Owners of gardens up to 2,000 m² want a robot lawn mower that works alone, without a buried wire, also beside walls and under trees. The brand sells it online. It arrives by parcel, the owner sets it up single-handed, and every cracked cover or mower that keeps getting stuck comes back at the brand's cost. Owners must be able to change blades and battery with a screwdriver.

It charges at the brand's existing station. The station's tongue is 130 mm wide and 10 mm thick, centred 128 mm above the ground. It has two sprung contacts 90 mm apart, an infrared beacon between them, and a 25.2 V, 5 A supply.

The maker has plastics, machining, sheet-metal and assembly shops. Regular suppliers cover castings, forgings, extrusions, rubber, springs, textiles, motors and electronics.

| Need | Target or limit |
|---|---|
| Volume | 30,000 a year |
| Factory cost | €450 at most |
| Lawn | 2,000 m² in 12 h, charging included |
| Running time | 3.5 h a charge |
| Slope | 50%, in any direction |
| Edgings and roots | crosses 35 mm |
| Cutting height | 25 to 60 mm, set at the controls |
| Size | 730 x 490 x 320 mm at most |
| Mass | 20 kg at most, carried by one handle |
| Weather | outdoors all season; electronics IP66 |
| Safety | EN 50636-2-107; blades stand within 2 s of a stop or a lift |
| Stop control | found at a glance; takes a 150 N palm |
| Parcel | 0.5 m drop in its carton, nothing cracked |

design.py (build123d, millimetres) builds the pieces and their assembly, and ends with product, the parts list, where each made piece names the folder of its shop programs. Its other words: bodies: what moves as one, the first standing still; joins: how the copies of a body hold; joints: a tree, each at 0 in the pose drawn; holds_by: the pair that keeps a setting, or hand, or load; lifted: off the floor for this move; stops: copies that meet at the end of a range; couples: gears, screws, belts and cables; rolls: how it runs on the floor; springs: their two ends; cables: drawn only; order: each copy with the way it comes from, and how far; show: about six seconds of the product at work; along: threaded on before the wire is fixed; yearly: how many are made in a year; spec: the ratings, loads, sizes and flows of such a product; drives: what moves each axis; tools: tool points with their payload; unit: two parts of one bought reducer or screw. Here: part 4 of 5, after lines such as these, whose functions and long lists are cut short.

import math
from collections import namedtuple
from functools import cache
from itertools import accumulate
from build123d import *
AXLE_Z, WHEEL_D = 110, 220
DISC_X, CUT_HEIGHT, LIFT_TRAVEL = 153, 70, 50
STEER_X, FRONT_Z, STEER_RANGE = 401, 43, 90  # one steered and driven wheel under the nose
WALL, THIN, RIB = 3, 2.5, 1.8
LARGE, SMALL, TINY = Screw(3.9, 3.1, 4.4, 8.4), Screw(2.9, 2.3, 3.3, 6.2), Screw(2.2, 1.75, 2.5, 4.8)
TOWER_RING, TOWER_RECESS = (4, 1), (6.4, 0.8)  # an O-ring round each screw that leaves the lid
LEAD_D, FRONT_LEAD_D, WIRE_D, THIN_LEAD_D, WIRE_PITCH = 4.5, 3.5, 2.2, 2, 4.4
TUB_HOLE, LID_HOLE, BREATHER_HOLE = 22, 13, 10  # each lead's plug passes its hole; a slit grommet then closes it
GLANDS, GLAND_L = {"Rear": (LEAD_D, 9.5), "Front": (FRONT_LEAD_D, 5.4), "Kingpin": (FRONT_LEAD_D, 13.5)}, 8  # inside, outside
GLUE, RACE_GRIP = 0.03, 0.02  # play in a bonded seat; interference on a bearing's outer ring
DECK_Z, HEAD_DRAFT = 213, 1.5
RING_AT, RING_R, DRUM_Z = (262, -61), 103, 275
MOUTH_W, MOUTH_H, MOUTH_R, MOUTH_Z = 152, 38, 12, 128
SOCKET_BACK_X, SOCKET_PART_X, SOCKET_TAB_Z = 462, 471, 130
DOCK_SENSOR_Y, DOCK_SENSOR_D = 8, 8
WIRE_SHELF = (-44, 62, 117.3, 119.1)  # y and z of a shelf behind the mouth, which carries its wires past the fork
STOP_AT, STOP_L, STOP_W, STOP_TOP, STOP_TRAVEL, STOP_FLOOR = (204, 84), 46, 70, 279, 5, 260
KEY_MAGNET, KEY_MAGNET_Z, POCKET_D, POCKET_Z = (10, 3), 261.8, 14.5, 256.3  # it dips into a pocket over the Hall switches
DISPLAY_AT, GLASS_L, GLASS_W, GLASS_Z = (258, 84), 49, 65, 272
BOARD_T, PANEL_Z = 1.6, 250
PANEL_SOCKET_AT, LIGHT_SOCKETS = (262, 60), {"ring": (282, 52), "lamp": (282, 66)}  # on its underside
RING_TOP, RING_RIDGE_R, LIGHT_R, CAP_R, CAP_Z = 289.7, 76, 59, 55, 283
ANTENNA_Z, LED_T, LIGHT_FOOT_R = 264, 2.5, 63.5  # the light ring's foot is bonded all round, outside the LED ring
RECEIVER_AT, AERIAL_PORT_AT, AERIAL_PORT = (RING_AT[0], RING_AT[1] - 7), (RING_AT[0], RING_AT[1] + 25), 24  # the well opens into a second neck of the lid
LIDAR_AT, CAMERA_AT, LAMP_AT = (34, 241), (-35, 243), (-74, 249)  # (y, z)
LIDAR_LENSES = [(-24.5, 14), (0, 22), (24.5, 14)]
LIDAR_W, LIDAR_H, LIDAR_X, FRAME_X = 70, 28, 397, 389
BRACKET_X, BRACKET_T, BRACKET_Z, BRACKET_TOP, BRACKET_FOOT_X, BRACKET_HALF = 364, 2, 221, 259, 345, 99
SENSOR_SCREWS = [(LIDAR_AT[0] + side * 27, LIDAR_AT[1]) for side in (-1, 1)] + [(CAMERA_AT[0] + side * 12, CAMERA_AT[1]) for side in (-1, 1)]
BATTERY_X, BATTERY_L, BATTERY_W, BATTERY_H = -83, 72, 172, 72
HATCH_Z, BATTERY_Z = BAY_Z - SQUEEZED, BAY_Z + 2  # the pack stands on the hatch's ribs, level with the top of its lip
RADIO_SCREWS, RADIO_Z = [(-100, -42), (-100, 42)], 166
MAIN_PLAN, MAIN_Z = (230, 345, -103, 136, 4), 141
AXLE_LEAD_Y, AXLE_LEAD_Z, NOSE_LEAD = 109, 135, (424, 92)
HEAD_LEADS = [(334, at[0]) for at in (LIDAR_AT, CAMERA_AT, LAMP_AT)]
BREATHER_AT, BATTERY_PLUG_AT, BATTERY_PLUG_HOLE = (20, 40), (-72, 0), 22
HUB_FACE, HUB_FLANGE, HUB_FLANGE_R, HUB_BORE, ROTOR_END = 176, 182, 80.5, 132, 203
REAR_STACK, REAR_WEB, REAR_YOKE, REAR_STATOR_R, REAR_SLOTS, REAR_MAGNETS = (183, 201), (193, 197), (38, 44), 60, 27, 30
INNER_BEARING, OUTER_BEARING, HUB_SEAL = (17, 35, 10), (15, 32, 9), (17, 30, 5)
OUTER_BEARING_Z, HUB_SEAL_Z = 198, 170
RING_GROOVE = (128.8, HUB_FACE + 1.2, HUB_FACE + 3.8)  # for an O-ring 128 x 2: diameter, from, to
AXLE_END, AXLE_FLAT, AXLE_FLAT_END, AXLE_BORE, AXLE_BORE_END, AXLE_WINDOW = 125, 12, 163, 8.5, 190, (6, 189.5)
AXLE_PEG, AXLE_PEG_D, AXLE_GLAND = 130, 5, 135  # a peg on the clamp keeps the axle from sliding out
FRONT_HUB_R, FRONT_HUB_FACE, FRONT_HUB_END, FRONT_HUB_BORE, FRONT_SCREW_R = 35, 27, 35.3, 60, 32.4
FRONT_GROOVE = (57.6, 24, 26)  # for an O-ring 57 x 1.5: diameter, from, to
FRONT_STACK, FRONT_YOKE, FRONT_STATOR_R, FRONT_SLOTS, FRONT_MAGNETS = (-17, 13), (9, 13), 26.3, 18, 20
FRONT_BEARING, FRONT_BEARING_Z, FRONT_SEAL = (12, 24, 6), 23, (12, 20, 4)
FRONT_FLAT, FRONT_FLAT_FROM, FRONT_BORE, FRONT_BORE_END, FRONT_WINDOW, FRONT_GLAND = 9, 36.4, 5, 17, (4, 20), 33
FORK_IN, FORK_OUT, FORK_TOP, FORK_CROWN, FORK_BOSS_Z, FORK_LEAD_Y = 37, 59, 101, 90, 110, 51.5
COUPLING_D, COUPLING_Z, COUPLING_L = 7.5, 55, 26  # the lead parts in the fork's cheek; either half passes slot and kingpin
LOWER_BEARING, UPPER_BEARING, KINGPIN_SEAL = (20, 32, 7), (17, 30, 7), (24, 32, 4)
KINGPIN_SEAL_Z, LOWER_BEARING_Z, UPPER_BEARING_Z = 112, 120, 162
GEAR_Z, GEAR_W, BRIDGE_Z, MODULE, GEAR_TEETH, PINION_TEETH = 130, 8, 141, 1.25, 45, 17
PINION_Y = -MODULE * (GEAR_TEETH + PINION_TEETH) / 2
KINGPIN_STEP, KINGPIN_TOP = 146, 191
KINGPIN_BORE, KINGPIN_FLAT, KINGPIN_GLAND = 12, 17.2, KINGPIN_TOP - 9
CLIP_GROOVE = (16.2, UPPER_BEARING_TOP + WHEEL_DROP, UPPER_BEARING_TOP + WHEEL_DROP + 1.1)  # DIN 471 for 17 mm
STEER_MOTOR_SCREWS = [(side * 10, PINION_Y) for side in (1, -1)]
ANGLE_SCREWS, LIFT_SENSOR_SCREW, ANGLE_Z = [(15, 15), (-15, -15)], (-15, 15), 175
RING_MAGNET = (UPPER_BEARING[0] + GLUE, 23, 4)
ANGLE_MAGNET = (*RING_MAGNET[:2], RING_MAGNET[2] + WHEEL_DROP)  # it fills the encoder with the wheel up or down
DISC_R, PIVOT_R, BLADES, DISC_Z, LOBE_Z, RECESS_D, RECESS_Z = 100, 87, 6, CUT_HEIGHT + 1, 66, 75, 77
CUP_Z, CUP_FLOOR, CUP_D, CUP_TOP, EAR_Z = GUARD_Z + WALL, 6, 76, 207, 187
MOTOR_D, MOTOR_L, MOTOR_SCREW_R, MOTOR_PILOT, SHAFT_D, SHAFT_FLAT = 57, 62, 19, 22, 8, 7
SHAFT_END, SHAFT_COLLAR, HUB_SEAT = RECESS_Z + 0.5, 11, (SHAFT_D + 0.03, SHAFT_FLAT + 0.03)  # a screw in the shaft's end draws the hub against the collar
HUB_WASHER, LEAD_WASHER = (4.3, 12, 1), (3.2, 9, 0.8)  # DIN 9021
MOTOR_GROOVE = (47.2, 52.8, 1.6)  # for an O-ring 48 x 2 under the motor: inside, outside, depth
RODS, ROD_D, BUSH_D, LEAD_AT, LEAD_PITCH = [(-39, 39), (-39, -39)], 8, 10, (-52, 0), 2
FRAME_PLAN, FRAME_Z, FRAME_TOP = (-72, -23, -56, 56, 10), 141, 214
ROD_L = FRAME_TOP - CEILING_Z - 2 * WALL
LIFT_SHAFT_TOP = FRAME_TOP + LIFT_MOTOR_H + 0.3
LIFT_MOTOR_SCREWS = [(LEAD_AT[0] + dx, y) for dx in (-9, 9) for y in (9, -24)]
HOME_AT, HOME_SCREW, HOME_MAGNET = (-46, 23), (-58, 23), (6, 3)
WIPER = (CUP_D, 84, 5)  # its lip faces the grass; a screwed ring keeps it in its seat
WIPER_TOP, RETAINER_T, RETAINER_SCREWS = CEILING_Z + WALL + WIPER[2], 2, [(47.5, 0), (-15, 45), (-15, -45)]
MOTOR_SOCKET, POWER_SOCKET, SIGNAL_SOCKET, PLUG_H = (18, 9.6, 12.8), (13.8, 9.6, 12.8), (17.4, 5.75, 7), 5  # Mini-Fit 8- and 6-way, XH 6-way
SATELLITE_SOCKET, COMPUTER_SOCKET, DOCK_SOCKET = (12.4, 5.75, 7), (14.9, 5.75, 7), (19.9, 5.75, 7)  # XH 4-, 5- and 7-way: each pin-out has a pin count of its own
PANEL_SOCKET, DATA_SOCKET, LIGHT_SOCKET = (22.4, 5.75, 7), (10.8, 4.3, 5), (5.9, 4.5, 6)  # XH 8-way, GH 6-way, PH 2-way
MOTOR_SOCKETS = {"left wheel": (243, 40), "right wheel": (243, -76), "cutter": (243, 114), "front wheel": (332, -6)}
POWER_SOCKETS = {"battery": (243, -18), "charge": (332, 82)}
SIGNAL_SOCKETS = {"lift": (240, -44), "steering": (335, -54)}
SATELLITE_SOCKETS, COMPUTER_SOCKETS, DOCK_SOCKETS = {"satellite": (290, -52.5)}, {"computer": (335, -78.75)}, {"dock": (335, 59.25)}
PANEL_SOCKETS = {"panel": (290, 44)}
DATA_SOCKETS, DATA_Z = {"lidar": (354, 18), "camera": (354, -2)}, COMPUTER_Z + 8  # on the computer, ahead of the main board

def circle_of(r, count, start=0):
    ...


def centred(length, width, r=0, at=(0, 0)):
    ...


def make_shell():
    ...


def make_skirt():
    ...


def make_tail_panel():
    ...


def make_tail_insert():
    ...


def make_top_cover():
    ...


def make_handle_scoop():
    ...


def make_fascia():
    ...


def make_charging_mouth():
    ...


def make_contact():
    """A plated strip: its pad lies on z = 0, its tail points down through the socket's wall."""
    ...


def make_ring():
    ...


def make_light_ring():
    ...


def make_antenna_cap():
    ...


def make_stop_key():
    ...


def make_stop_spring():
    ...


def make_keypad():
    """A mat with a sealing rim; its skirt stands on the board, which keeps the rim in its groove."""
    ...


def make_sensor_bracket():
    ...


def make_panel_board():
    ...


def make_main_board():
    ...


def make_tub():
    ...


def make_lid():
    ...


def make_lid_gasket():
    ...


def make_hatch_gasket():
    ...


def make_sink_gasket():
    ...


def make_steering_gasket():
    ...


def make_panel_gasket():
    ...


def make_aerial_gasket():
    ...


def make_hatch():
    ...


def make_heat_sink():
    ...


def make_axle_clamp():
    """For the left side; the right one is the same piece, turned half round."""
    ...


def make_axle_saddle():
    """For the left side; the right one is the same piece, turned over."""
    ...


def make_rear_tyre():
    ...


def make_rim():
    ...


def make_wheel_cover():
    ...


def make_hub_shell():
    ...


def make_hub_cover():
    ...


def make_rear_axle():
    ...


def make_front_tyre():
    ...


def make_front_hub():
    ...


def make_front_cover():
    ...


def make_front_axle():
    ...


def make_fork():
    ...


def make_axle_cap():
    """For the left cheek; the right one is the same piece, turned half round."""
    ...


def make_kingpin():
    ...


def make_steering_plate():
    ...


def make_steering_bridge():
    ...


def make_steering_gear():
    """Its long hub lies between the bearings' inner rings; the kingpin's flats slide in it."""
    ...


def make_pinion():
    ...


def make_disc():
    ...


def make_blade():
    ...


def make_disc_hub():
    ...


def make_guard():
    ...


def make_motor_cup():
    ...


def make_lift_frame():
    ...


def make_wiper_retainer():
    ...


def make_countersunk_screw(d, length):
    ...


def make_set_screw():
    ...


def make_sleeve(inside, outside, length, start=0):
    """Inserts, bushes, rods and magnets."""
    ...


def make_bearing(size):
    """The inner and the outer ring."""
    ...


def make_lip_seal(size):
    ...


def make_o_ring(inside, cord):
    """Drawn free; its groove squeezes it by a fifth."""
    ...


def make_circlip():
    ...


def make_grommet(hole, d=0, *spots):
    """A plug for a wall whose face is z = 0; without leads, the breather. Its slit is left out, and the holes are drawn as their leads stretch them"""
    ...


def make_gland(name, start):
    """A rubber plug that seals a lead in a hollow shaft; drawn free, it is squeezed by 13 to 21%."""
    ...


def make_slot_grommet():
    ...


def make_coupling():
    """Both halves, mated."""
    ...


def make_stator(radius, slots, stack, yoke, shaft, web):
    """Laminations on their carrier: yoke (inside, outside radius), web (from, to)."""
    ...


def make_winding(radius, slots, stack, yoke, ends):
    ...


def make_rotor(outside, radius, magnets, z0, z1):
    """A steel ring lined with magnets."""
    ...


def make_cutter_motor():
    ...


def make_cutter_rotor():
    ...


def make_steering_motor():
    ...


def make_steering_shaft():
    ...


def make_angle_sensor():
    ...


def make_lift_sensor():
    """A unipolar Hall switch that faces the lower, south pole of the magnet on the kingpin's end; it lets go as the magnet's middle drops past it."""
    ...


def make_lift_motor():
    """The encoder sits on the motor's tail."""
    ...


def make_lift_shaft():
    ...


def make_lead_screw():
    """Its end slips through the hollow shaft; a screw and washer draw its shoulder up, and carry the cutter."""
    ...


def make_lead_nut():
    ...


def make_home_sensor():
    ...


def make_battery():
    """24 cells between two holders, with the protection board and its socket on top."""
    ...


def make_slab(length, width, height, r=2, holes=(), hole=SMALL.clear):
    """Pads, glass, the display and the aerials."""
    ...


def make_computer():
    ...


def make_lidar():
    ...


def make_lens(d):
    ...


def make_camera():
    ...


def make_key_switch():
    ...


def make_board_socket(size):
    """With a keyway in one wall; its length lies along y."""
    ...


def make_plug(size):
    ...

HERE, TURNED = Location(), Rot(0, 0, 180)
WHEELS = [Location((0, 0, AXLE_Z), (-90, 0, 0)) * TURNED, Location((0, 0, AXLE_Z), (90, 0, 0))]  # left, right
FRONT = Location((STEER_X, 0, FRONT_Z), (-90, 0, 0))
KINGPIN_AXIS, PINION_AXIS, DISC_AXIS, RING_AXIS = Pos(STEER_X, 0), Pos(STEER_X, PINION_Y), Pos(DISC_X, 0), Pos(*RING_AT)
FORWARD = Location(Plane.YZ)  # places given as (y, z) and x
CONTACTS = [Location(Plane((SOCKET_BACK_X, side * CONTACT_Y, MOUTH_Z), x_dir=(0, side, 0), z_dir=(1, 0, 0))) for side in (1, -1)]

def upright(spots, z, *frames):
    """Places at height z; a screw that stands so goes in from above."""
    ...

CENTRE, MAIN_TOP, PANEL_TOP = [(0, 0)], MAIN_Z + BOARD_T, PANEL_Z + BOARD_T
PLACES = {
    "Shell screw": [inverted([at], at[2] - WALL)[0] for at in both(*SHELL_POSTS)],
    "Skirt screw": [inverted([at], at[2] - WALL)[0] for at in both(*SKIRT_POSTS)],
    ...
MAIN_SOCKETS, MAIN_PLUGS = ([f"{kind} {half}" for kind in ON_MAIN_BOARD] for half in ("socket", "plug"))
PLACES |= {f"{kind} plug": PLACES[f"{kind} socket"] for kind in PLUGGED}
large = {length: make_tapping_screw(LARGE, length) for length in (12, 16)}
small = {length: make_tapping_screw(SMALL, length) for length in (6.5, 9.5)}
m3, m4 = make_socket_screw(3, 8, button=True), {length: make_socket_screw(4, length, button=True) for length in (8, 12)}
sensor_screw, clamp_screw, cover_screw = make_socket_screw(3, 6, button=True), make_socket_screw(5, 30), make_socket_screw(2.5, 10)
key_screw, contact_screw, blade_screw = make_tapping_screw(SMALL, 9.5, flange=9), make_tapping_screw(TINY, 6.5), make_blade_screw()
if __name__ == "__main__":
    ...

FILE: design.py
    hub_screw, set_screw, tower_ring = make_countersunk_screw(3, 8), make_set_screw(), make_o_ring(*TOWER_RING)
    contact, stop_spring, key_switch, blade = make_contact(), make_stop_spring(), make_key_switch(), make_blade()
    tub_grommet, lid_grommet, rear_gland = make_grommet(TUB_HOLE, LEAD_D, (0, 0)), make_grommet(LID_HOLE, LEAD_D, (0, 0)), make_gland("Rear", AXLE_GLAND)
    nose_grommet = make_grommet(TUB_HOLE, WIRE_D, *(corner[:2] for corner in centred(WIRE_PITCH, WIRE_PITCH)))
    dock_sensor, battery_pad = make_sleeve(0, DOCK_SENSOR_D, 10, -4), make_slab(40, 40, 3.6)
    lenses = {d: make_lens(d) for _, d in LIDAR_LENSES}
    sizes = (MOTOR_SOCKET, POWER_SOCKET, SIGNAL_SOCKET, SATELLITE_SOCKET, COMPUTER_SOCKET, DOCK_SOCKET, PANEL_SOCKET, LIGHT_SOCKET)
    motor_socket, power_socket, signal_socket, satellite_socket, computer_socket, dock_socket, panel_socket, light_socket = map(make_board_socket, sizes)
    motor_plug, power_plug, signal_plug, satellite_plug, computer_plug, dock_plug, panel_plug, light_plug = map(make_plug, sizes)
    data_plug, axle_saddle = make_plug(DATA_SOCKET), make_axle_saddle()
    axle_clamp, rear_axle, hub_shell, hub_cover = make_axle_clamp(), make_rear_axle(), make_hub_shell(), make_hub_cover()
    rim, rear_tyre, wheel_cover, axle_cap = make_rim(), make_rear_tyre(), make_wheel_cover(), make_axle_cap()
    rear_stator = make_stator(REAR_STATOR_R, REAR_SLOTS, REAR_STACK, REAR_YOKE, 19.96, REAR_WEB)
    rear_winding = make_winding(REAR_STATOR_R, REAR_SLOTS, REAR_STACK, REAR_YOKE[1], 3)
    rear_bush = make_sleeve(3.7, AXLE_WINDOW[0] + 0.2, 5.2, AXLE_BORE / 2 + 0.1)
    rear_halls = make_sleeve(44, 72, BOARD_T, REAR_WEB[0] - BOARD_T)
    rear_rotor = make_rotor(HUB_BORE - 2 * GLUE, REAR_STATOR_R + 0.5, REAR_MAGNETS, REAR_STACK[0] - 1.5, ROTOR_END)
    inner_bearing, outer_bearing, front_bearing = map(make_bearing, (INNER_BEARING, OUTER_BEARING, FRONT_BEARING))
    lower_bearing, upper_bearing = map(make_bearing, (LOWER_BEARING, UPPER_BEARING))
    hub_seal, hub_ring, front_seal = make_lip_seal(HUB_SEAL), make_o_ring(128, 2), make_lip_seal(FRONT_SEAL)
    clamp_insert, blade_insert = make_sleeve(5, 6, 8, -8), make_sleeve(4, 5, 6, -6)
    guide_rod, guide_bush = make_sleeve(0, ROD_D, ROD_L), make_sleeve(ROD_D + 0.06, BUSH_D, CUP_TOP - EAR_Z)
    assembly = Compound(children=[
        HERE * make_tub(),  # Tub-1
        HERE * make_lid(),  # Lid-1
        HERE * make_lid_gasket(),  # Lid gasket-1
        *[place * large[16] for place in PLACES["Lid screw"]],  # Lid screw
        *[place * tub_grommet for place in PLACES["Tub grommet"]],  # Tub grommet
        *[place * nose_grommet for place in PLACES["Nose grommet"]],  # Nose grommet
        *[place * lid_grommet for place in PLACES["Lid grommet"]],  # Lid grommet
        Pos(*HEAD_LEADS[2], DECK_Z) * make_grommet(LID_HOLE, THIN_LEAD_D, (0, 0)),  # Lamp grommet-1
        HERE * make_panel_gasket(),  # Panel gasket-1
        HERE * make_aerial_gasket(),  # Aerial gasket-1
        *[place * tower_ring for place in PLACES["Tower O-ring"]],  # Tower O-ring
        Pos(*BREATHER_AT, DECK_Z) * make_grommet(BREATHER_HOLE),  # Breather-1
        HERE * make_hatch(),  # Hatch-1
        HERE * make_hatch_gasket(),  # Hatch gasket-1
        *[place * large[16] for place in PLACES["Hatch screw"]],  # Hatch screw
        Pos(BATTERY_X, 0, BATTERY_Z) * make_battery(),  # Battery-1
        Pos(*BATTERY_PLUG_AT, BATTERY_Z + BATTERY_H) * power_plug,  # Battery plug-1
        *[place * battery_pad for place in PLACES["Battery pad"]],  # Battery pad
        HERE * make_heat_sink(),  # Heat sink-1
        HERE * make_sink_gasket(),  # Sink gasket-1
        *[place * large[12] for place in PLACES["Sink screw"]],  # Sink screw
        HERE * make_computer(),  # Computer-1
        *[place * small[6.5] for place in PLACES["Computer screw"]],  # Computer screw
        *[place * data_plug for place in PLACES["Data plug"]],  # Data plug
        Pos(0, 0, MAIN_Z) * make_main_board(),  # Main board-1
        *[place * small[9.5] for place in PLACES["Board screw"]],  # Board screw
        *[place * motor_socket for place in PLACES["Motor socket"]],  # Motor socket
        *[place * motor_plug for place in PLACES["Motor plug"]],  # Motor plug
        *[place * power_socket for place in PLACES["Power socket"]],  # Power socket
        *[place * power_plug for place in PLACES["Power plug"]],  # Power plug
        *[place * signal_socket for place in PLACES["Signal socket"]],  # Signal socket
        *[place * signal_plug for place in PLACES["Signal plug"]],  # Signal plug
        *[place * satellite_socket for place in PLACES["Satellite socket"]],  # Satellite socket
        *[place * satellite_plug for place in PLACES["Satellite plug"]],  # Satellite plug
        *[place * computer_socket for place in PLACES["Computer socket"]],  # Computer socket
        *[place * computer_plug for place in PLACES["Computer plug"]],  # Computer plug
        *[place * dock_socket for place in PLACES["Dock socket"]],  # Dock socket
        *[place * dock_plug for place in PLACES["Dock plug"]],  # Dock plug
        Pos(RADIO_SCREWS[0][0], 0, RADIO_Z) * make_slab(16, 100, BOARD_T, holes=[(0, y) for _, y in RADIO_SCREWS]),  # Radio aerial-1
        *[place * small[9.5] for place in PLACES["Aerial screw"]],  # Aerial screw
        HERE * make_shell(),  # Shell-1
        *[place * large[12] for place in PLACES["Shell screw"]],  # Shell screw
        HERE * make_skirt(),  # Skirt-1
        *[place * large[12] for place in PLACES["Skirt screw"]],  # Skirt screw
        HERE * make_tail_panel(),  # Tail panel-1
        *[place * large[12] for place in PLACES["Tail screw"]],  # Tail screw
        HERE * make_tail_insert(),  # Tail insert-1
        *[place * small[9.5] for place in PLACES["Tail insert screw"]],  # Tail insert screw
        HERE * make_charging_mouth(),  # Charging mouth-1
        *[place * large[12] for place in PLACES["Socket screw"]],  # Socket screw
        *[place * contact for place in CONTACTS],  # Contact
        *[place * contact_screw for place in PLACES["Contact screw"]],  # Contact screw
        *[place * dock_sensor for place in PLACES["Dock sensor"]],  # Dock sensor
        HERE * make_top_cover(),  # Top cover-1
        *[place * large[12] for place in PLACES["Cover screw"]],  # Cover screw
        HERE * make_handle_scoop(),  # Handle scoop-1
        *[place * large[12] for place in PLACES["Scoop screw"]],  # Scoop screw
        RING_AXIS * make_ring(),  # Ring-1
        *[place * small[9.5] for place in PLACES["Ring screw"]],  # Ring screw
        RING_AXIS * make_light_ring(),  # Light ring-1
        RING_AXIS * make_sleeve(2 * CAP_R - 4, 2 * LIGHT_R + 4, LED_T, DRUM_Z),  # LED ring-1
        RING_AXIS * make_antenna_cap(),  # Antenna cap-1
        Pos(*RECEIVER_AT) * make_sleeve(0, 70, 14, ANTENNA_Z),  # Satellite receiver-1
        HERE * make_stop_key(),  # Stop key-1
        *[place * stop_spring for place in PLACES["Stop spring"]],  # Stop spring
        *[place * key_screw for place in PLACES["Key screw"]],  # Key screw
        Pos(*STOP_AT, KEY_MAGNET_Z) * make_sleeve(0, *KEY_MAGNET),  # Key magnet-1
        Pos(*DISPLAY_AT, GLASS_Z) * make_slab(GLASS_L, GLASS_W, 1.5, 4),  # Display glass-1
        Pos(*DISPLAY_AT, GLASS_Z - THIN - 3.5) * make_slab(43, 60, 3.5, 1),  # Display-1
        HERE * make_keypad(),  # Keypad-1
        Pos(0, 0, PANEL_Z) * make_panel_board(),  # Panel board-1
        *[place * small[9.5] for place in PLACES["Panel screw"]],  # Panel screw
        *[place * key_switch for place in PLACES["Key switch"]],  # Key switch
        *[place * panel_socket for place in PLACES["Panel socket"]],  # Panel socket
        *[place * panel_plug for place in PLACES["Panel plug"]],  # Panel plug
        *[place * light_socket for place in PLACES["Light socket"]],  # Light socket
        *[place * light_plug for place in PLACES["Light plug"]],  # Light plug
        HERE * make_sensor_bracket(),  # Sensor bracket-1
        *[place * small[9.5] for place in PLACES["Bracket screw"]],  # Bracket screw
        HERE * make_fascia(),  # Fascia-1
        *[place * large[12] for place in PLACES["Fascia screw"]],  # Fascia screw
        HERE * make_lidar(),  # Lidar-1
        *[FORWARD * Pos(LIDAR_AT[0] + dy, LIDAR_AT[1], LIDAR_X - 4) * lenses[d] for dy, d in LIDAR_LENSES[::2]],  # Lidar side lens
        FORWARD * Pos(*LIDAR_AT, LIDAR_X - 4) * lenses[LIDAR_LENSES[1][1]],  # Lidar lens-1
        HERE * make_camera(),  # Camera-1
        *[place * sensor_screw for place in PLACES["Sensor screw"]],  # Sensor screw
        FORWARD * Pos(*LAMP_AT, BRACKET_X - BRACKET_T - 1) * make_sleeve(2.4, 8.2, BRACKET_T + 2),  # Bracket bush-1
        FORWARD * Pos(*LAMP_AT, FRAME_X) * make_slab(11, 8, 4, 1.5),  # Lamp-1
        *[place * axle_clamp for place in (HERE, TURNED)],  # Axle clamp
        *[place * axle_saddle for place in PLACES["Axle saddle"]],  # Axle saddle
        *[place * large[16] for place in PLACES["Arm screw"]],  # Arm screw
        *[place * clamp_insert for place in PLACES["Clamp insert"]],  # Clamp insert
        *[place * clamp_screw for place in PLACES["Clamp screw"]],  # Clamp screw
        *[place * rear_axle for place in WHEELS],  # Rear axle
        *[place * Location((0, 0, AXLE_WINDOW[1]), (-90, 0, 0)) * rear_bush for place in WHEELS],  # Rear axle bush
        *[place * rear_gland for place in WHEELS],  # Rear gland
        *[place * rear_stator for place in WHEELS],  # Rear stator
        *[place * rear_winding for place in WHEELS],  # Rear winding
        *[place * rear_halls for place in WHEELS],  # Rear Hall board
        *[place * rear_rotor for place in WHEELS],  # Rear rotor
        *[place * inner_bearing[0] for place in PLACES["Inner bearing"]],  # Cover bearing inner ring
        *[place * inner_bearing[1] for place in PLACES["Inner bearing"]],  # Cover bearing outer ring
        *[place * outer_bearing[0] for place in PLACES["Outer bearing"]],  # Hub bearing inner ring
        *[place * outer_bearing[1] for place in PLACES["Outer bearing"]],  # Hub bearing outer ring
        *[place * hub_seal for place in upright(CENTRE, HUB_SEAL_Z, *WHEELS)],  # Hub seal
        *[place * hub_ring for place in upright(CENTRE, sum(RING_GROOVE[1:]) / 2, *WHEELS)],  # Hub O-ring
        *[place * hub_shell for place in WHEELS],  # Hub shell
        *[place * hub_cover for place in WHEELS],  # Hub cover
        *[place * hub_screw for place in PLACES["Hub screw"]],  # Hub screw
        *[place * rim for place in WHEELS],  # Rim
        *[place * large[16] for place in PLACES["Rim screw"]],  # Rim screw
        *[place * rear_tyre for place in WHEELS],  # Rear tyre
        *[place * wheel_cover for place in WHEELS],  # Wheel cover
        *[place * small[9.5] for place in PLACES["Wheel cover screw"]],  # Wheel cover screw
        KINGPIN_AXIS * make_steering_plate(),  # Steering plate-1
        KINGPIN_AXIS * make_steering_gasket(),  # Steering gasket-1
        *[place * large[16] for place in PLACES["Plate screw"]],  # Plate screw
        KINGPIN_AXIS * make_steering_bridge(),  # Steering bridge-1
        *[place * large[12] for place in PLACES["Bridge screw"]],  # Bridge screw
        Location((STEER_X, 0, KINGPIN_SEAL_Z + KINGPIN_SEAL[2]), (180, 0, 0)) * make_lip_seal(KINGPIN_SEAL),  # Kingpin seal-1
        Pos(STEER_X, 0, LOWER_BEARING_Z) * lower_bearing[0],  # Lower bearing inner ring-1
        Pos(STEER_X, 0, LOWER_BEARING_Z) * lower_bearing[1],  # Lower bearing outer ring-1
        Pos(STEER_X, 0, UPPER_BEARING_Z) * upper_bearing[0],  # Upper bearing inner ring-1
        Pos(STEER_X, 0, UPPER_BEARING_Z) * upper_bearing[1],  # Upper bearing outer ring-1
        KINGPIN_AXIS * make_kingpin(),  # Kingpin-1
        KINGPIN_AXIS * make_gland("Kingpin", KINGPIN_GLAND),  # Kingpin gland-1
        Pos(STEER_X, 0, CLIP_GROOVE[1]) * make_circlip(),  # Circlip-1

        KINGPIN_AXIS * make_steering_gear(),  # Steering gear-1
        KINGPIN_AXIS * make_sleeve(*ANGLE_MAGNET, ANGLE_Z + 0.5),  # Angle magnet-1
        KINGPIN_AXIS * make_sleeve(*RING_MAGNET, KINGPIN_TOP - RING_MAGNET[2]),  # Lift magnet-1
        KINGPIN_AXIS * make_lift_sensor(),  # Lift sensor-1
        KINGPIN_AXIS * Pos(*LIFT_SENSOR_SCREW, ANGLE_Z + 2) * small[9.5],  # Lift sensor screw-1
        KINGPIN_AXIS * make_angle_sensor(),  # Angle sensor-1
        *[place * small[9.5] for place in PLACES["Angle sensor screw"]],  # Angle sensor screw
        PINION_AXIS * make_steering_motor(),  # Steering motor-1
        PINION_AXIS * make_steering_shaft(),  # Steering motor shaft-1
        *[place * m3 for place in PLACES["Steering motor screw"]],  # Steering motor screw
        PINION_AXIS * make_pinion(),  # Pinion-1
        *[place * set_screw for place in PLACES["Pinion screw"]],  # Pinion screw
        KINGPIN_AXIS * make_fork(),  # Fork-1
        KINGPIN_AXIS * make_slot_grommet(),  # Fork grommet-1
        Pos(STEER_X, FORK_LEAD_Y, COUPLING_Z) * make_coupling(),  # Wheel coupling-1
        *[KINGPIN_AXIS * place * axle_cap for place in (HERE, TURNED)],  # Axle cap
        *[place * m4[12] for place in PLACES["Cap screw"]],  # Cap screw
        FRONT * make_front_axle(),  # Front axle-1
        FRONT * Location((0, 0, FRONT_WINDOW[1]), (-90, 0, 0)) * make_sleeve(2.9, FRONT_WINDOW[0] + 0.2, 3.6, 3.4),  # Front axle bush-1
        FRONT * make_gland("Front", FRONT_GLAND),  # Front gland-1
        FRONT * make_stator(FRONT_STATOR_R, FRONT_SLOTS, FRONT_STACK, FRONT_YOKE, 15, FRONT_STACK),  # Front stator-1
        FRONT * make_winding(FRONT_STATOR_R, FRONT_SLOTS, FRONT_STACK, FRONT_YOKE[1], 3),  # Front winding-1
        FRONT * make_sleeve(38, 47, 1, FRONT_STACK[1] + 3),  # Front Hall board-1
        FRONT * make_rotor(FRONT_HUB_BORE - 2 * GLUE, FRONT_STATOR_R + 0.4, FRONT_MAGNETS, *FRONT_STACK),  # Front rotor-1
        *[place * front_bearing[0] for place in PLACES["Front bearing"]],  # Front bearing inner ring
        *[place * front_bearing[1] for place in PLACES["Front bearing"]],  # Front bearing outer ring
        *[place * front_seal for place in PLACES["Front seal"]],  # Front seal
        FRONT * make_front_hub(),  # Front hub-1
        FRONT * make_front_cover(),  # Front cover-1
        FRONT * Pos(0, 0, sum(FRONT_GROOVE[1:]) / 2) * make_o_ring(57, 1.5),  # Front O-ring-1
        *[place * cover_screw for place in PLACES["Front cover screw"]],  # Front cover screw
        FRONT * make_front_tyre(),  # Front tyre-1
        DISC_AXIS * make_lift_frame(),  # Lift frame-1
        *[place * large[12] for place in PLACES["Frame screw"]],  # Frame screw
        *[place * guide_rod for place in PLACES["Guide rod"]],  # Guide rod
        Location((DISC_X, 0, WIPER_TOP), (180, 0, 0)) * make_lip_seal((WIPER[0], WIPER[1] + 0.2, WIPER[2])),  # Wiper-1
        DISC_AXIS * make_wiper_retainer(),  # Wiper retainer-1
        *[place * small[9.5] for place in PLACES["Retainer screw"]],  # Retainer screw
        DISC_AXIS * make_lift_motor(),  # Lift motor-1
        *[place * m3 for place in PLACES["Lift motor screw"]],  # Lift motor screw
        DISC_AXIS * Pos(*LEAD_AT) * make_lift_shaft(),  # Lift motor shaft-1
        DISC_AXIS * Pos(*LEAD_AT) * make_lead_screw(),  # Lead screw-1
        DISC_AXIS * Pos(*LEAD_AT, LIFT_SHAFT_TOP) * make_sleeve(*LEAD_WASHER),  # Lead washer-1
        DISC_AXIS * Pos(*LEAD_AT, LIFT_SHAFT_TOP + LEAD_WASHER[2]) * m3,  # Lead end screw-1
        DISC_AXIS * Pos(*LEAD_AT) * make_lead_nut(),  # Lead nut-1
        *[place * small[9.5] for place in PLACES["Nut screw"]],  # Nut screw
        DISC_AXIS * make_home_sensor(),  # Home sensor-1
        DISC_AXIS * Pos(*HOME_SCREW, FRAME_TOP + 7) * small[9.5],  # Home sensor screw-1
        DISC_AXIS * Pos(*HOME_AT, CUP_TOP - HOME_MAGNET[1]) * make_sleeve(0, *HOME_MAGNET),  # Home magnet-1
        DISC_AXIS * make_motor_cup(),  # Motor cup-1
        *[place * guide_bush for place in PLACES["Guide bush"]],  # Guide bush
        Pos(DISC_X, 0, CUP_Z + CUP_FLOOR - MOTOR_GROOVE[2] / 2) * make_o_ring(48, 2),  # Motor O-ring-1
        DISC_AXIS * make_cutter_motor(),  # Cutter motor-1
        DISC_AXIS * make_cutter_rotor(),  # Cutter rotor-1
        *[place * m4[12] for place in PLACES["Cutter motor screw"]],  # Cutter motor screw
        DISC_AXIS * make_guard(),  # Guard-1
        *[place * m4[8] for place in PLACES["Guard screw"]],  # Guard screw
        DISC_AXIS * make_disc_hub(),  # Disc hub-1
        Pos(DISC_X, 0, RECESS_Z - HUB_WASHER[2]) * make_sleeve(*HUB_WASHER),  # Hub washer-1
        Location((DISC_X, 0, RECESS_Z - HUB_WASHER[2]), (180, 0, 0)) * m4[12],  # Shaft end screw-1
        DISC_AXIS * make_disc(),  # Disc-1
        *[place * m4[8] for place in PLACES["Disc screw"]],  # Disc screw
        *[place * blade_insert for place in PLACES["Blade insert"]],  # Blade insert
        *[place * blade_screw for place in PLACES["Blade screw"]],  # Blade screw
        *[place * blade for place in PLACES["Blade"]],  # Blade
    ])


# ---------------------------------------------------------------- the product
UP, DOWN, AHEAD, ASTERN, LEFT, RIGHT = [0, 0, 1], [0, 0, -1], [1, 0, 0], [-1, 0, 0], [0, 1, 0], [0, -1, 0]
BLUE, BLACK, GREY, ORANGE = "#b8c7d9 plastic", "#1d1e20 plastic", "#3a3b3d plastic", "#f26a1b plastic"
CASTING, STAINLESS, NYLON, POLYPROPYLENE = "aluminium A380", "stainless steel 303", "PA6-GF30", "PP-GF30"
MADE = {
    "Tub": (POLYPROPYLENE, BLACK), "Lid": (POLYPROPYLENE, BLACK), "Hatch": (POLYPROPYLENE, BLACK), "Heat sink": (CASTING, "black paint"),
    **{f"{name} gasket": ("foam", "black foam") for name in ("Lid", "Hatch", "Sink", "Steering", "Panel", "Aerial")},  # closed-cell EPDM
    "Shell": ("ASA", BLUE), "Skirt": ("ASA", GREY), "Tail panel": ("ASA", BLUE), "Tail insert": ("ASA", BLACK),
    "Top cover": ("ASA", "#2b2c2e plastic"), "Handle scoop": ("ASA", BLACK), "Fascia": ("ASA", BLACK), "Charging mouth": ("ASA", BLACK),
    "Contact": ("phosphor bronze", "nickel"), "Ring": ("ASA", "#c9ccd0 paint"), "Light ring": ("PC", "#8fe39a plastic"), "Antenna cap": ("ASA", BLACK),
    "Stop key": ("ASA", "#ee3b30 plastic"), "Stop spring": ("stainless steel 304", "stainless steel"), "Keypad": ("silicone", GREY),
    "Sensor bracket": ("aluminium 5052-H32", "aluminium"), "Main board": ("FR4", "green plastic"), "Panel board": ("FR4", "green plastic"),
    "Axle clamp": (CASTING, "black paint"), "Axle saddle": ("structural steel S355", "black paint"), "Rear axle": (STAINLESS, "stainless steel"), "Hub shell": (CASTING, "black paint"), "Hub cover": (CASTING, "black paint"),
    "Rim": (NYLON, BLACK), "Rear tyre": ("rubber NR", ORANGE), "Wheel cover": ("ASA", BLACK),
    "Steering plate": (NYLON, BLACK), "Steering bridge": (NYLON, BLACK), "Kingpin": (STAINLESS, "stainless steel"),
    "Steering gear": (NYLON, "#e8e0c8 plastic"), "Pinion": ("free-cutting steel 11SMnPb30", "blackened steel"), "Fork": (CASTING, "black paint"), "Axle cap": (CASTING, "black paint"),
    "Front axle": (STAINLESS, "stainless steel"), "Front hub": (CASTING, "black paint"), "Front cover": (CASTING, "black paint"), "Front tyre": ("rubber NR", ORANGE),
    "Lift frame": (NYLON, BLACK), "Wiper retainer": (POLYPROPYLENE, BLACK), "Motor cup": (CASTING, "black paint"), "Guard": (POLYPROPYLENE, BLACK), "Disc hub": (CASTING, "aluminium"), "Disc": (NYLON, BLACK),
    "Blade": ("stainless steel 420", "stainless steel"), "Blade screw": ("stainless steel 304", "stainless steel"),
}
# Machine screws and set screws carry a locking patch, which their names don't say
STANDARD = {
    "TAPPING 3.9x12": ["Sink screw", "Shell screw", "Skirt screw", "Socket screw", "Cover screw", "Scoop screw", "Fascia screw", "Frame screw", "Tail screw", "Bridge screw"],
    "TAPPING 3.9x16": ["Lid screw", "Hatch screw", "Plate screw", "Rim screw", "Arm screw"],
    "TAPPING 2.9x6.5": ["Computer screw"],
    "TAPPING 2.9x9.5": ["Board screw", "Aerial screw", "Tail insert screw", "Ring screw", "Panel screw", "Bracket screw", "Wheel cover screw", "Angle sensor screw", "Home sensor screw", "Nut screw",
                        "Lift sensor screw", "Retainer screw"],
    "TAPPING 2.2x6.5": ["Contact screw"],
    "ISO7380 M3x6": ["Sensor screw"], "ISO7380 M3x8": ["Steering motor screw", "Lift motor screw", "Lead end screw"], "ISO10642 M3x8": ["Hub screw"],
    "ISO7380 M4x8": ["Guard screw", "Disc screw"], "ISO7380 M4x12": ["Cap screw", "Cutter motor screw", "Shaft end screw"],
    "ISO4762 M2.5x10": ["Front cover screw"], "ISO4762 M5x30": ["Clamp screw"], "ISO4026 M4x6": ["Pinion screw"],
    "INSERT M5x8": ["Clamp insert"], "INSERT M4x6": ["Blade insert"], "MAGNET 10x3": ["Key magnet"], "MAGNET 6x3": ["Home magnet"],
    "ORING 128x2": ["Hub O-ring"], "ORING 57x1.5": ["Front O-ring"], "ORING 48x2": ["Motor O-ring"], "ORING 4x1": ["Tower O-ring"],
    **{f"BEARING {number}-2RS": [f"{name} bearing inner ring", f"{name} bearing outer ring"] for name, number in (("Cover", 6003), ("Hub", 6002), ("Front", 6901), ("Lower", 6804), ("Upper", 6903))},
}
A2 = {"material": "stainless steel 304", "finish": "stainless steel"}
LIDAR = "solid-state LiDAR module 12 V 4 W IP67"
REAR_STATOR, FRONT_STATOR = (f"wound {size} stator 24 V {watts} W with Hall encoder" for size, watts in (("120 x 18", 60), ("53 x 30", 25)))
CUTTER, STEERER = "brushless motor 57 x 62, 24 V 100 W, 0.06 N m/A, 0.5 ohm, with Hall encoder and shaft seal", "DC gear motor 28 mm, 24 V 8 W, 100:1"
LIFTER, LEAD_SCREW = "DC worm gear motor 24 V 5 W with hollow shaft in ball bearings and Hall encoder", "Tr8x2 lead screw with machined end and flange nut"


def unit(name, finish, material, grams, **more):
    return {"bought": name, "finish": finish, "material": material, "grams": grams, **more}


def tapped_holes(d, pitch, spots, z, depth, on=Plane.XY):
    return [{"male": False, "d": d, "pitch": pitch, "from": list(on.from_local_coords((*at, z))), "to": list(on.from_local_coords((*at, z + depth)))} for at in spots]


def seal(size, grams, kind="shaft seal"):
    return unit(f"NBR {kind} {size[0]} x {size[1]} x {size[2]}", "black rubber", "rubber NBR", grams)


BOUGHT = {
    "Battery": unit("lithium-ion pack 21.6 V 14 Ah, 6S4P, with protection board and thermistor", "#2f6fb5 plastic", "steel", 1380),
    "Battery plug": unit("Mini-Fit 6-way 9 A plug", "white plastic", "PA6", 2),
    "Battery pad": unit("self-adhesive foam pad 40 x 40 x 3.6", "dark grey foam", "foam", 1),
    "Computer": unit("vision computer module 12 V 8 W with heat spreader, 4G and WLAN", "aluminium", "aluminium", 150),
    "Radio aerial": unit("4G and WLAN board aerial", "green plastic", "FR4", 6),
    "Satellite receiver": unit("RTK satellite receiver with patch antenna 5 V 0.5 W", "#d8d2c0 plastic", "ceramic", 90),
    "Lidar": unit(LIDAR, BLACK, "aluminium", 140, threads=tapped_holes(3, 0.5, SENSOR_SCREWS[:2], BRACKET_X, 6, Plane.YZ)),
    "Lidar lens": unit(LIDAR, "#2446d8 plastic", "glass", 4), "Lidar side lens": unit(LIDAR, "#2446d8 plastic", "glass", 2),
    "Camera": unit("camera module 140 degrees 5 V 1 W IP67", "#101114 plastic", "aluminium", 35, threads=tapped_holes(3, 0.5, SENSOR_SCREWS[2:], BRACKET_X, 6, Plane.YZ)),
    "Lamp": unit("sealed LED fill lamp 5 V 0.3 W", "#c8ccd0 plastic", "PC", 1), "LED ring": unit("LED ring 5 V 0.4 W", "white plastic", "FR4", 10),
    "Display": unit("LCD module 2.4 inch 5 V 0.3 W", "#15181c plastic", "glass", 16), "Display glass": unit("tinted cover glass 49 x 65 x 1.5", "#4a4e54 plastic", "glass", 12),
    "Key switch": unit("tactile switch 6 x 6 x 5, 32 V 50 mA", BLACK, "PA6", 0.3), "Dock sensor": unit("sealed infrared receiver 5 V 5 mA", "#3a1518 plastic", "PC", 1),
    "Key screw": unit("flange-head tapping screw 2.9 x 9.5", "stainless steel", "stainless steel 304", 1, threads=[{"male": True, "d": SMALL.d, "pitch": -1.3, "from": [0, 0, 0], "to": [0, 0, -9.5]}]),
    **{f"{name} grommet": unit(f"slit EPDM cable grommet {hole} for {leads}", "black rubber", "rubber EPDM", grams) for name, hole, leads, grams in (
        ("Tub", TUB_HOLE, "a 4.5 mm lead", 4), ("Nose", TUB_HOLE, "four 2.2 mm wires", 4), ("Lid", LID_HOLE, "a 4.5 mm lead", 2), ("Lamp", LID_HOLE, "a 2 mm lead", 2))},
    **{f"{name} gland": unit(f"silicone wire seal {d} x {GLAND_L} for a {lead_d} mm lead", "#b5452a rubber", "silicone", round(d * d / 200, 1)) for name, (lead_d, d) in GLANDS.items()},
    "Rear axle bush": unit("silicone cable bush 6", "black rubber", "silicone", 0.1), "Front axle bush": unit("silicone cable bush 4", "black rubber", "silicone", 0.1),
    "Bracket bush": unit("slit silicone cable bush 8 for a 2 mm lead", "black rubber", "silicone", 0.1),
    "Fork grommet": unit("EPDM oval cable grommet 8.4 x 11", "black rubber", "rubber EPDM", 0.8),
    "Wheel coupling": unit("round in-line connector 8-way 3 A IP67", BLACK, "PA6", 3), "Data plug": unit("GH 6-way 1 A plug", "white plastic", "PA6", 0.3),
    "Breather": unit("push-in membrane vent 10", "black rubber", "rubber EPDM", 1),
    **{f"{kind} {half}": unit(f"{name} {half}", "white plastic", "PA6", grams) for half in ("socket", "plug")
       for kind, name, grams in (("Motor", "Mini-Fit 8-way 9 A", 3), ("Power", "Mini-Fit 6-way 9 A", 2), ("Signal", "XH 6-way 3 A", 1), ("Satellite", "XH 4-way 3 A", 0.7),
                                 ("Computer", "XH 5-way 3 A", 0.8), ("Dock", "XH 7-way 3 A", 1), ("Panel", "XH 8-way 3 A", 1), ("Light", "PH 2-way 2 A", 0.3))},
    "Rear stator": unit(REAR_STATOR, "steel", "electrical steel M270-35A", 700), "Rear winding": unit(REAR_STATOR, "copper", "copper", 370),
    "Rear Hall board": unit(REAR_STATOR, "green plastic", "FR4", 8), "Rear rotor": unit(f"magnet rotor ring 132 x 21.5, {REAR_MAGNETS} poles, N35SH", "nickel", "steel", 350),
    "Front stator": unit(FRONT_STATOR, "steel", "electrical steel M270-35A", 290), "Front winding": unit(FRONT_STATOR, "copper", "copper", 110),
    "Front Hall board": unit(FRONT_STATOR, "green plastic", "FR4", 2), "Front rotor": unit(f"magnet rotor ring 60 x 30, {FRONT_MAGNETS} poles, N35SH", "nickel", "steel", 130),
    "Hub seal": seal(HUB_SEAL, 5), "Front seal": seal(FRONT_SEAL, 2), "Kingpin seal": seal(KINGPIN_SEAL, 3), "Wiper": seal(WIPER, 8, "wiper seal"),
    "Circlip": unit("circlip DIN 471 17 x 1", "blackened steel", "spring steel", 1, flexible=True),
    "Angle sensor": unit("hollow-shaft magnetic absolute encoder 5 V 15 mA", BLACK, "PA6", 8), "Angle magnet": unit("ring magnet 17 x 23 x 8, N35, diametral", "nickel", "steel", 12),
    "Lift sensor": unit("unipolar Hall proximity switch 5 V 5 mA, 10 mT, side-facing", BLACK, "PA6", 2), "Lift magnet": unit("ring magnet 17 x 23 x 4, N35, axial, north face marked", "nickel", "steel", 6),
    "Steering motor": unit(STEERER, "zinc steel", "steel", 170, threads=tapped_holes(3, 0.5, [(x, 0) for x, _ in STEER_MOTOR_SCREWS], BRIDGE_Z + WALL, 6)),
    "Steering motor shaft": unit(STEERER, "steel", "steel", 6),
    "Lift motor": unit(LIFTER, "zinc steel", "steel", 160, threads=tapped_holes(3, 0.5, LIFT_MOTOR_SCREWS, FRAME_TOP, 6)),
    "Lift motor shaft": unit(LIFTER, "steel", "steel", 6),
    "Lead screw": unit(LEAD_SCREW, "stainless steel", "stainless steel 304", 32, threads=tapped_holes(3, 0.5, CENTRE, LIFT_SHAFT_TOP - 0.5, -9)), "Lead nut": unit(LEAD_SCREW, "brass", "brass", 7),
    "Lead washer": unit("washer DIN 9021 M3", "stainless steel", "stainless steel 304", 0.3), "Hub washer": unit("washer DIN 9021 M4", "stainless steel", "stainless steel 304", 0.8),
    "Home sensor": unit("Hall proximity switch 5 V 5 mA", BLACK, "PA6", 2),
    "Guide rod": unit(f"ground stainless shaft 8 h6 x {ROD_L}", "stainless steel", "stainless steel 420", 32), "Guide bush": unit("plain bearing bush 8 x 10 x 20", "bronze", "sintered bronze", 4),
    "Cutter motor": unit(CUTTER, "black paint", "steel", 520, threads=tapped_holes(4, 0.7, circle_of(MOTOR_SCREW_R, 4, 45), CUP_Z + CUP_FLOOR, 8)),
    "Cutter rotor": unit(CUTTER, "steel", "steel", 180, threads=tapped_holes(4, 0.7, CENTRE, SHAFT_END, 12)),
}


def each(*pieces):
    """All copies of these pieces."""
    return [f"{piece}-{k + 1}" for piece in pieces for k in range(len(PLACES.get(piece, CENTRE)))]


def of_wheel(number, *pieces):
    """The copies on the left (1) or the right (2) side."""
    counts = [len(PLACES.get(piece, WHEELS)) // 2 for piece in pieces]
    return [f"{piece}-{count * (number - 1) + k + 1}" for piece, count in zip(pieces, counts) for k in range(count)]


def rings(name, number=1):
    return [f"{name} bearing {ring} ring-{number}" for ring in ("inner", "outer")]


def joined(how, holder, *copies):
    return [[copy, holder, how] for copy in copies]


def hinge(name, on, moves, at, axis, **more):
    return {"name": name, "type": "hinge", "on": on, "moves": moves, "at": list(at), "axis": axis, **more}


def put(copies, way=None, travel=40):
    copies = [copies] if isinstance(copies, str) else copies
    return {"put": copies, "from": way, "travel": travel} if way else {"put": copies}


def group(name, way, travel, *steps):
    """Steps that are done aside, and the step that puts their group in place."""
    return [{"group": name, "steps": list(steps)}, put(f"@{name}", way, travel)]


def rear_wheel(n, out, back):
    """The steps that build a hub motor and its wheel, and clamp it under the tub."""
    part = lambda *pieces: of_wheel(n, *pieces)
    return [
        put(part("Axle saddle"), DOWN, 60), put(part("Arm screw"), DOWN, 60),
        *group(f"rear wheel {n}", DOWN, 200,
               put(part("Hub shell")), put(rings("Hub", n), back), put(part("Rear rotor"), back),
               *group(f"rear stator {n}", back, 100, put(part("Rear axle")), put(part("Rear axle bush"), UP, 20), put(part("Rear gland"), back), put(part("Rear stator", "Rear winding", "Rear Hall board"), out)),
               *group(f"hub cover {n}", back, 70, put(part("Hub cover")), put(part("Hub seal"), out), put(rings("Cover", n), out), put(part("Hub O-ring"), out)),
               put(part("Hub screw"), back),
               *group(f"rim {n}", out, 60, put(part("Rim")), put(part("Rear tyre"), out, 60), put(part("Wheel cover"), out), put(part("Wheel cover screw"), back, 50)),
               put(part("Rim screw"), back)),
        put(part("Axle clamp"), DOWN, 60), put(part("Clamp screw"), DOWN, 60), put(part("Tub grommet"), UP, 130),
    ]


def rear_joins(n):
    pairs = [("Rear stator", "Rear axle"), ("Rear axle bush", "Rear axle"), ("Rear gland", "Rear axle"),
             ("Hub bearing outer ring", "Hub shell"), ("Cover bearing outer ring", "Hub cover"), ("Hub seal", "Hub cover"), ("Rear tyre", "Rim")]
    # the rotor ring is bonded with toughened epoxy, since the warm shell grows away from it
    return [*([*of_wheel(n, *pair), "press"] for pair in pairs), [*of_wheel(n, "Rear rotor", "Hub shell"), "glue"]]


FRONT_WHEEL = group(
    "front wheel", DOWN, 100,
    put("Front hub-1"), put("Front seal-2", LEFT, 80), put(rings("Front", 2), LEFT, 80), put("Front rotor-1", LEFT, 60),
    *group("front stator", LEFT, 100, put("Front axle-1"), put("Front axle bush-1", DOWN, 20), put("Front gland-1", LEFT), put(each("Front stator", "Front winding", "Front Hall board"), RIGHT, 70)),
    *group("front cover", LEFT, 40, put("Front cover-1"), put("Front seal-1", RIGHT), put(rings("Front"), RIGHT), put("Front O-ring-1", RIGHT)),
    put(each("Front cover screw"), LEFT), put("Front tyre-1", RIGHT, 90))
STEERING = group(
    "steering", DOWN, 150,
    put("Steering plate-1"), put(rings("Lower"), DOWN), put("Kingpin seal-1", DOWN),
    *group("fork", DOWN, 100, put("Fork-1"), put("Fork grommet-1", UP, 60), put("Wheel coupling-1", UP, 60), put("Kingpin-1", UP), put("Kingpin gland-1", UP)),
    put("Steering gear-1", UP, 70),
    *group("bridge", UP, 80, put("Steering bridge-1"), put(rings("Upper"), UP), put(each("Steering motor", "Steering motor shaft"), UP, 60), put(each("Steering motor screw"), DOWN), put("Pinion-1", DOWN), put("Pinion screw-1", AHEAD)),
    put(each("Bridge screw"), UP, 70), put("Circlip-1", UP, 70), put("Angle magnet-1", UP, 70), put("Lift magnet-1", UP, 70), put("Angle sensor-1", UP, 70), put("Lift sensor-1", UP, 70),
    put(each("Angle sensor screw", "Lift sensor screw"), UP, 70),
    *FRONT_WHEEL, put(["Axle cap-1", "Axle cap-2"], DOWN, 60), put(each("Cap screw"), DOWN, 60), put("Steering gasket-1", UP, 100))
LIFT = [
    put("Wiper-1", UP, 100), put("Wiper retainer-1", UP, 100), put(each("Retainer screw", "Guide rod"), UP, 100),
    *group("cup", UP, 140, put("Motor cup-1"), put(each("Guide bush", "Home magnet"), UP), put(each("Lead screw", "Lead nut"), DOWN, 150), put(each("Nut screw"), DOWN, 120),
           put("Motor O-ring-1", UP, 140), put(each("Cutter motor", "Cutter rotor"), UP, 140), put(each("Cutter motor screw"), DOWN)),
    *group("lift drive", UP, 110, put("Lift frame-1"), put(each("Lift motor", "Lift motor shaft"), UP), put(each("Lift motor screw"), DOWN, 90), put("Home sensor-1", UP), put("Home sensor screw-1", UP)),
    put(each("Frame screw", "Lead washer"), UP, 110), put("Lead end screw-1", UP),
]
TOP_COVER = group(
    "top cover", UP, 100,
    put("Top cover-1"), put(each("Satellite receiver", "LED ring", "Display glass"), UP), put("Light ring-1", UP), put("Antenna cap-1", UP), put("Ring-1", UP), put(each("Ring screw"), DOWN, 80),
    put(each("Stop spring"), UP), *group("stop key", UP, 40, put("Stop key-1"), put("Key magnet-1", DOWN)), put(each("Key screw"), DOWN, 60), put(each("Display", "Keypad"), DOWN, 80),
    *group("panel board", DOWN, 60, put("Panel board-1"), put(each("Key switch"), UP), put(["Panel socket-1", *each("Light socket")], DOWN)), put(["Panel plug-1", *each("Panel screw", "Light plug")], DOWN, 60))
LID = group(
    "lid", UP, 120,
    put("Lid-1"), put(each("Panel gasket", "Aerial gasket", "Breather", "Tower O-ring"), UP), put("Handle scoop-1", UP, 60), put(each("Scoop screw"), DOWN, 60),
    *group("sensors", UP, 60, put("Sensor bracket-1"), put([*each("Lidar", "Lidar lens", "Camera", "Bracket bush"), "Lidar side lens-1", "Lidar side lens-2"], AHEAD), put(each("Sensor screw"), ASTERN),
           *group("fascia", AHEAD, 60, put("Fascia-1"), put("Lamp-1", AHEAD)), put(each("Fascia screw"), ASTERN)),
    put(each("Bracket screw", "Lid grommet", "Lamp grommet"), UP, 60), *TOP_COVER, put(each("Cover screw"), DOWN, 110))
ORDER = [
    put("Tub-1"), put(each("Clamp insert"), DOWN, 60), put(each("Sink gasket", "Radio aerial"), UP, 130), put(each("Aerial screw"), UP, 70),
    *group("computer", UP, 140, put("Heat sink-1"), put("Computer-1", UP), put(each("Computer screw"), UP)), put(each("Sink screw"), UP, 110),
    *LIFT, *STEERING, put(each("Plate screw"), DOWN, 130), *rear_wheel(1, LEFT, RIGHT), *rear_wheel(2, RIGHT, LEFT),
    *group("charging mouth", AHEAD, 50, put("Charging mouth-1"), put(["Contact-1", "Contact-2", *each("Dock sensor")], AHEAD), put(each("Contact screw"), AHEAD)), put(each("Socket screw"), DOWN, 150),
    put("Nose grommet-1", UP, 130),
    *group("main board", UP, 110, put("Main board-1"), put([*each(*MAIN_SOCKETS), "Panel socket-2"], UP)),
    # the lid's four leads are plugged in while it is held 120 above the tub; their loops fold as it comes down
    put([*each("Board screw", *MAIN_PLUGS, "Data plug"), "Panel plug-2"], UP, 110),
    put("Lid gasket-1", UP, 100), *LID, put(each("Lid screw"), DOWN, 180),
    *group("tail", ASTERN, 100, put("Tail panel-1"), put("Tail insert-1", AHEAD, 100), put(each("Tail insert screw"), AHEAD, 80)), put(each("Tail screw"), UP, 130),
    put("Shell-1", UP, 180), put(each("Shell screw"), DOWN, 220), put("Skirt-1", DOWN, 180), put(each("Skirt screw"), DOWN, 160),
    put("Disc hub-1", DOWN, 100), put("Hub washer-1", DOWN, 100), put("Shaft end screw-1", DOWN, 100), put("Guard-1", DOWN, 100), put(each("Guard screw"), DOWN, 100),
    *group("disc", DOWN, 100, put("Disc-1"), put(each("Blade insert"), DOWN), put(each("Blade"), DOWN), put(each("Blade screw"), DOWN)), put(each("Disc screw"), DOWN, 100),
    *group("battery", DOWN, 160, put("Battery-1"), put(each("Battery pad", "Battery plug"), UP)), *group("hatch", DOWN, 90, put("Hatch-1"), put("Hatch gasket-1", UP)), put(each("Hatch screw"), DOWN, 100),
]
WHEEL_PIECES = ["Rear tyre", "Rim", "Wheel cover", "Wheel cover screw", "Rim screw", "Hub screw", "Hub shell", "Hub cover", "Rear rotor", "Hub seal", "Hub O-ring", "Cover bearing outer ring", "Hub bearing outer ring"]


def lead(d, *corners, finish="black rubber"):
    """A cable in straight runs, bent round each corner: (x, y, z) on the chassis, or (x, y, z, body)."""
    points, bodies, radius = [Vector(c[:3]) for c in corners], [c[3] if c[3:] else "chassis" for c in corners], 3.3 * d
    ways = [(b - a).normalized() for a, b in zip(points, points[1:])]
    through = [(bodies[0], points[0], ways[0])]
    for body, point, come, go in zip(bodies[1:], points[1:], ways, ways[1:]):
        half = math.acos(come.dot(go)) / 2
        reach, inside = radius * math.tan(half), (go - come).normalized() * (radius / math.cos(half) - radius)
        through += [(body, point - come * reach, come), (body, point + inside, (come + go).normalized()), (body, point + go * reach, go)]
    through.append((bodies[-1], points[-1], ways[-1]))
    return {"d": d, "finish": finish, "through": [[body, [round(v, 2) for v in point], [round(v, 3) for v in way]] for body, point, way in through]}


def plug(name, z, dy=0):
    """A lead's first run, from its plug on the main board up to z."""
    kinds = ((MOTOR_SOCKET, MOTOR_SOCKETS), (POWER_SOCKET, POWER_SOCKETS), (SIGNAL_SOCKET, SIGNAL_SOCKETS), (SATELLITE_SOCKET, SATELLITE_SOCKETS),
             (COMPUTER_SOCKET, COMPUTER_SOCKETS), (DOCK_SOCKET, DOCK_SOCKETS), (PANEL_SOCKET, PANEL_SOCKETS))
    size, (x, y) = next((size, sockets[name]) for size, sockets in kinds if name in sockets)
    return (x, y + dy, MAIN_TOP + size[2] + PLUG_H), (x, y + dy, z)


def on_body(body, *corners):
    return [(*corner, body) for corner in corners]


def rear_leads(name, side):
    """The sheath ends in the axle; its phase and Hall wires go on through the window."""
    y, window, end = side * AXLE_LEAD_Y, side * AXLE_WINDOW[1], side * (AXLE_WINDOW[1] - 8)
    coils = side * (REAR_STACK[0] - 1)
    return [lead(LEAD_D, *plug(name, 196), (200, y, 196), (0, y, 196), (0, y, AXLE_Z), (0, end, AXLE_Z)),
            lead(1.8, (-0.9, end, AXLE_Z), (-0.9, window, AXLE_Z), (-0.9, window, 135), (-0.9, coils, 143), (-0.9, coils, AXLE_Z + REAR_YOKE[1] - 1), finish="yellow plastic"),
            lead(1.2, (0.9, end, AXLE_Z), (0.9, window, AXLE_Z), (0.9, window, 134), (0.9, side * (REAR_WEB[0] - BOARD_T), 138), finish="grey plastic")]


def nose_lead(name, y, side, finish):
    """From the back of the charging mouth along its shelf, down beside the fork's sweep, and up through the grommet."""
    way = 1 if name == "charge" else -1
    x, z, low = SOCKET_BACK_X - THIN - 2.6 + 1.3 * way, WIRE_SHELF[3] + 2.4 + 1.2 * side, 104 + 1.2 * way
    gx, gy, top = NOSE_LEAD[0] + way * WIRE_PITCH / 2, NOSE_LEAD[1] + side * WIRE_PITCH / 2, 176 + 2 * way
    return lead(WIRE_D, *plug(name, top, 2 * side), (gx, gy, top), (gx, gy, low), (x, 83 + 2 * side + 4 * way, low), (x, 69 + 2 * side + 2 * way, z), (x, y + 10, z), (x + 0.3, y, MOUTH_Z - 2.5), finish=finish)


def sensor_lead(name, at, grommet, *loop):
    """From a sensor through the lid, and in a loop to its plug on the computer."""
    x, y = DATA_SOCKETS[name]
    return lead(LEAD_D, (BRACKET_X, *at), (*grommet, at[1]), (*grommet, 190), *loop, (x, y, loop[-1][2]), (x, y, DATA_Z + DATA_SOCKET[2] + PLUG_H))


def light_lead(name, z, *corners):
    """From its plug under the panel board down the lid's neck."""
    at = LIGHT_SOCKETS[name]
    return lead(THIN_LEAD_D, (*at, PANEL_Z - LIGHT_SOCKET[2] - PLUG_H), (*at, z), *corners)

# Supply: the 21.6 V pack, with its own protection and thermistor, feeds the main board through a 20 A fuse and a main switch (P-channel FET).
# The second key or the dock starts the mower, and the controller holds the switch on; a long press, or a low pack, turns the front wheel across the slope and then all of it off.
# The dock gives 25.2 V 5 A through the two contacts, a 7.5 A fuse, a charge switch and two blocking diodes. The controller opens that switch when
# the pack is full, or outside 0 to 45 C; a 4k7 bleeder keeps the contacts under 2 V on the lawn. A 26 V suppressor clamps the battery rail.
# Rails: battery, 15 A at most, to which the controller holds the six drivers together; 12 V 2 A from a TPS5430 that the controller enables (relay;
# computer, and through it LiDAR, camera and radio); 5 V 1 A from a TPS5430 (Hall encoders, angle, lift, home and dock sensors, satellite receiver and,
# behind a 0.5 A fuse, panel board, display and lights); 3.3 V 0.2 A from an AMS1117 (controller, stop logic and inertial sensor).
# Drivers: a DRV8316 (8 A peak) for each of left wheel (6.5 A peak), right wheel (6.5 A), front wheel (3 A) and cutter (4.2 A rated, 6.3 A peak; at
# 2500 rpm and rated torque it needs 18.2 V), each with an 8-way lead of three phases and five Hall wires; a DRV8871 each for steering (limited to
# 1.1 A) and lift (0.8 A). The steering's 6-way plug also takes the angle encoder and the lift sensor; the lift's takes its encoder and the home sensor.
# Plugs: satellite receiver 4-way, computer 5-way, steering and lift 6-way with one pin-out, dock sensors 7-way, panel 8-way; no lead fits a socket that would harm it.
# Stop: the key's magnet (25 mT at rest, 84 mT pressed) trips two Hall switches (33 to 63 mT) on the panel board. Each lets go of a line that it holds low,
# as does any broken supply, ground or signal wire; either line shuts two buffers between the controller and all six bridges, and the wheels brake shorted.
# When the key returns, the controller holds the wheels still by their Hall encoders (2.5 A on a 55% slope) until a key sequence.
# A third line, which only the running controller holds low, shuts the buffers too: in reset and at the start all bridges rest, and the wheels are shorted.
# Cutter: a stop line, or the lift sensor after 0.3 s (the front wheel has dropped), clears a latch, which floats the cutter's bridge and drops its relay, as loss of power
# does too. The relay parts motor from bridge and lays it on two 0.82 ohm resistors: 12 A at first, and the disc stands in 1.4 s. Only a new command sets the latch.
# The controller stops it too on tilt, on a lifted tail (rear wheels without load) and on a bump (inertial sensor, wheel current).
# No axis has a friction brake; the lift's screw locks itself.
# The IP66 room is tub and lid, with the two necks that the top cover closes over the panel board and the satellite receiver.
STEER_LEAD_Z, STEER_LOOP = KINGPIN_TOP + 15, [(350, 14), (350, 128), (STEER_X, 72), (STEER_X, 0)]
CABLES = [
    # the pack's lead lies in a loop, so that the pack comes out through the hatch before it is unplugged
    lead(6, *plug("battery", 188), (205, -84, 188), (50, -84, 188), (30, 84, 188), (BATTERY_PLUG_AT[0], 84, 188), (*BATTERY_PLUG_AT, 188),
         (*BATTERY_PLUG_AT, BATTERY_Z + BATTERY_H + POWER_SOCKET[2] + PLUG_H), finish="red plastic"),
    *rear_leads("left wheel", 1), *rear_leads("right wheel", -1),
    # the front wheel's lead is a torsion cable for 360 degrees a metre, and lies in a free loop under the lid, which takes the steering's turn
    lead(FRONT_LEAD_D, *plug("front wheel", STEER_LEAD_Z), *((*at, STEER_LEAD_Z) for at in STEER_LOOP),
         *on_body("fork", (STEER_X, 0, KINGPIN_GLAND - 2), (STEER_X, -3, 95), (STEER_X, FORK_LEAD_Y, 95), (STEER_X, FORK_LEAD_Y, COUPLING_Z + COUPLING_L))),
    lead(FRONT_LEAD_D, *on_body("fork", (STEER_X, FORK_LEAD_Y, COUPLING_Z), (STEER_X, FORK_LEAD_Y, FRONT_Z), (STEER_X, FRONT_WINDOW[1] + 6, FRONT_Z))),
    *(lead(1.2, *on_body("fork", (STEER_X + dx, FRONT_WINDOW[1] + 6, FRONT_Z), (STEER_X + dx, FRONT_WINDOW[1], FRONT_Z), (STEER_X + dx, FRONT_WINDOW[1], FRONT_Z - r + 4), (STEER_X + dx, y, FRONT_Z - r)), finish=finish)
      for dx, r, y, finish in ((-0.7, 17, FRONT_STACK[1] + 3, "yellow plastic"), (0.7, 22, FRONT_STACK[1] + 4, "grey plastic"))),
    lead(LEAD_D, *plug("cutter", 180), (205, 126, 170), (210, 72, 152), *on_body("carriage", (210, 0, EAR_Z + 4), (DISC_X + 10, 0, EAR_Z + 4), (DISC_X + 10, 0, CUP_Z + CUP_FLOOR + MOTOR_L))),
    lead(3, *plug("lift", 172, -4), (200, -74, 172), (104, -73, 172), (104, -73, FRAME_TOP + 2)),
    lead(2, *plug("lift", 204, 4), (225, 61, 204), (DISC_X + HOME_AT[0], 61, 204), (DISC_X + HOME_AT[0], 61, FRAME_TOP + 4), (DISC_X + HOME_AT[0], HOME_AT[1] + 5, FRAME_TOP + 4)),
    lead(3, *plug("steering", BRIDGE_Z + 55.5, -4), (STEER_X - 10.5, PINION_Y - 3, BRIDGE_Z + 55.5)),
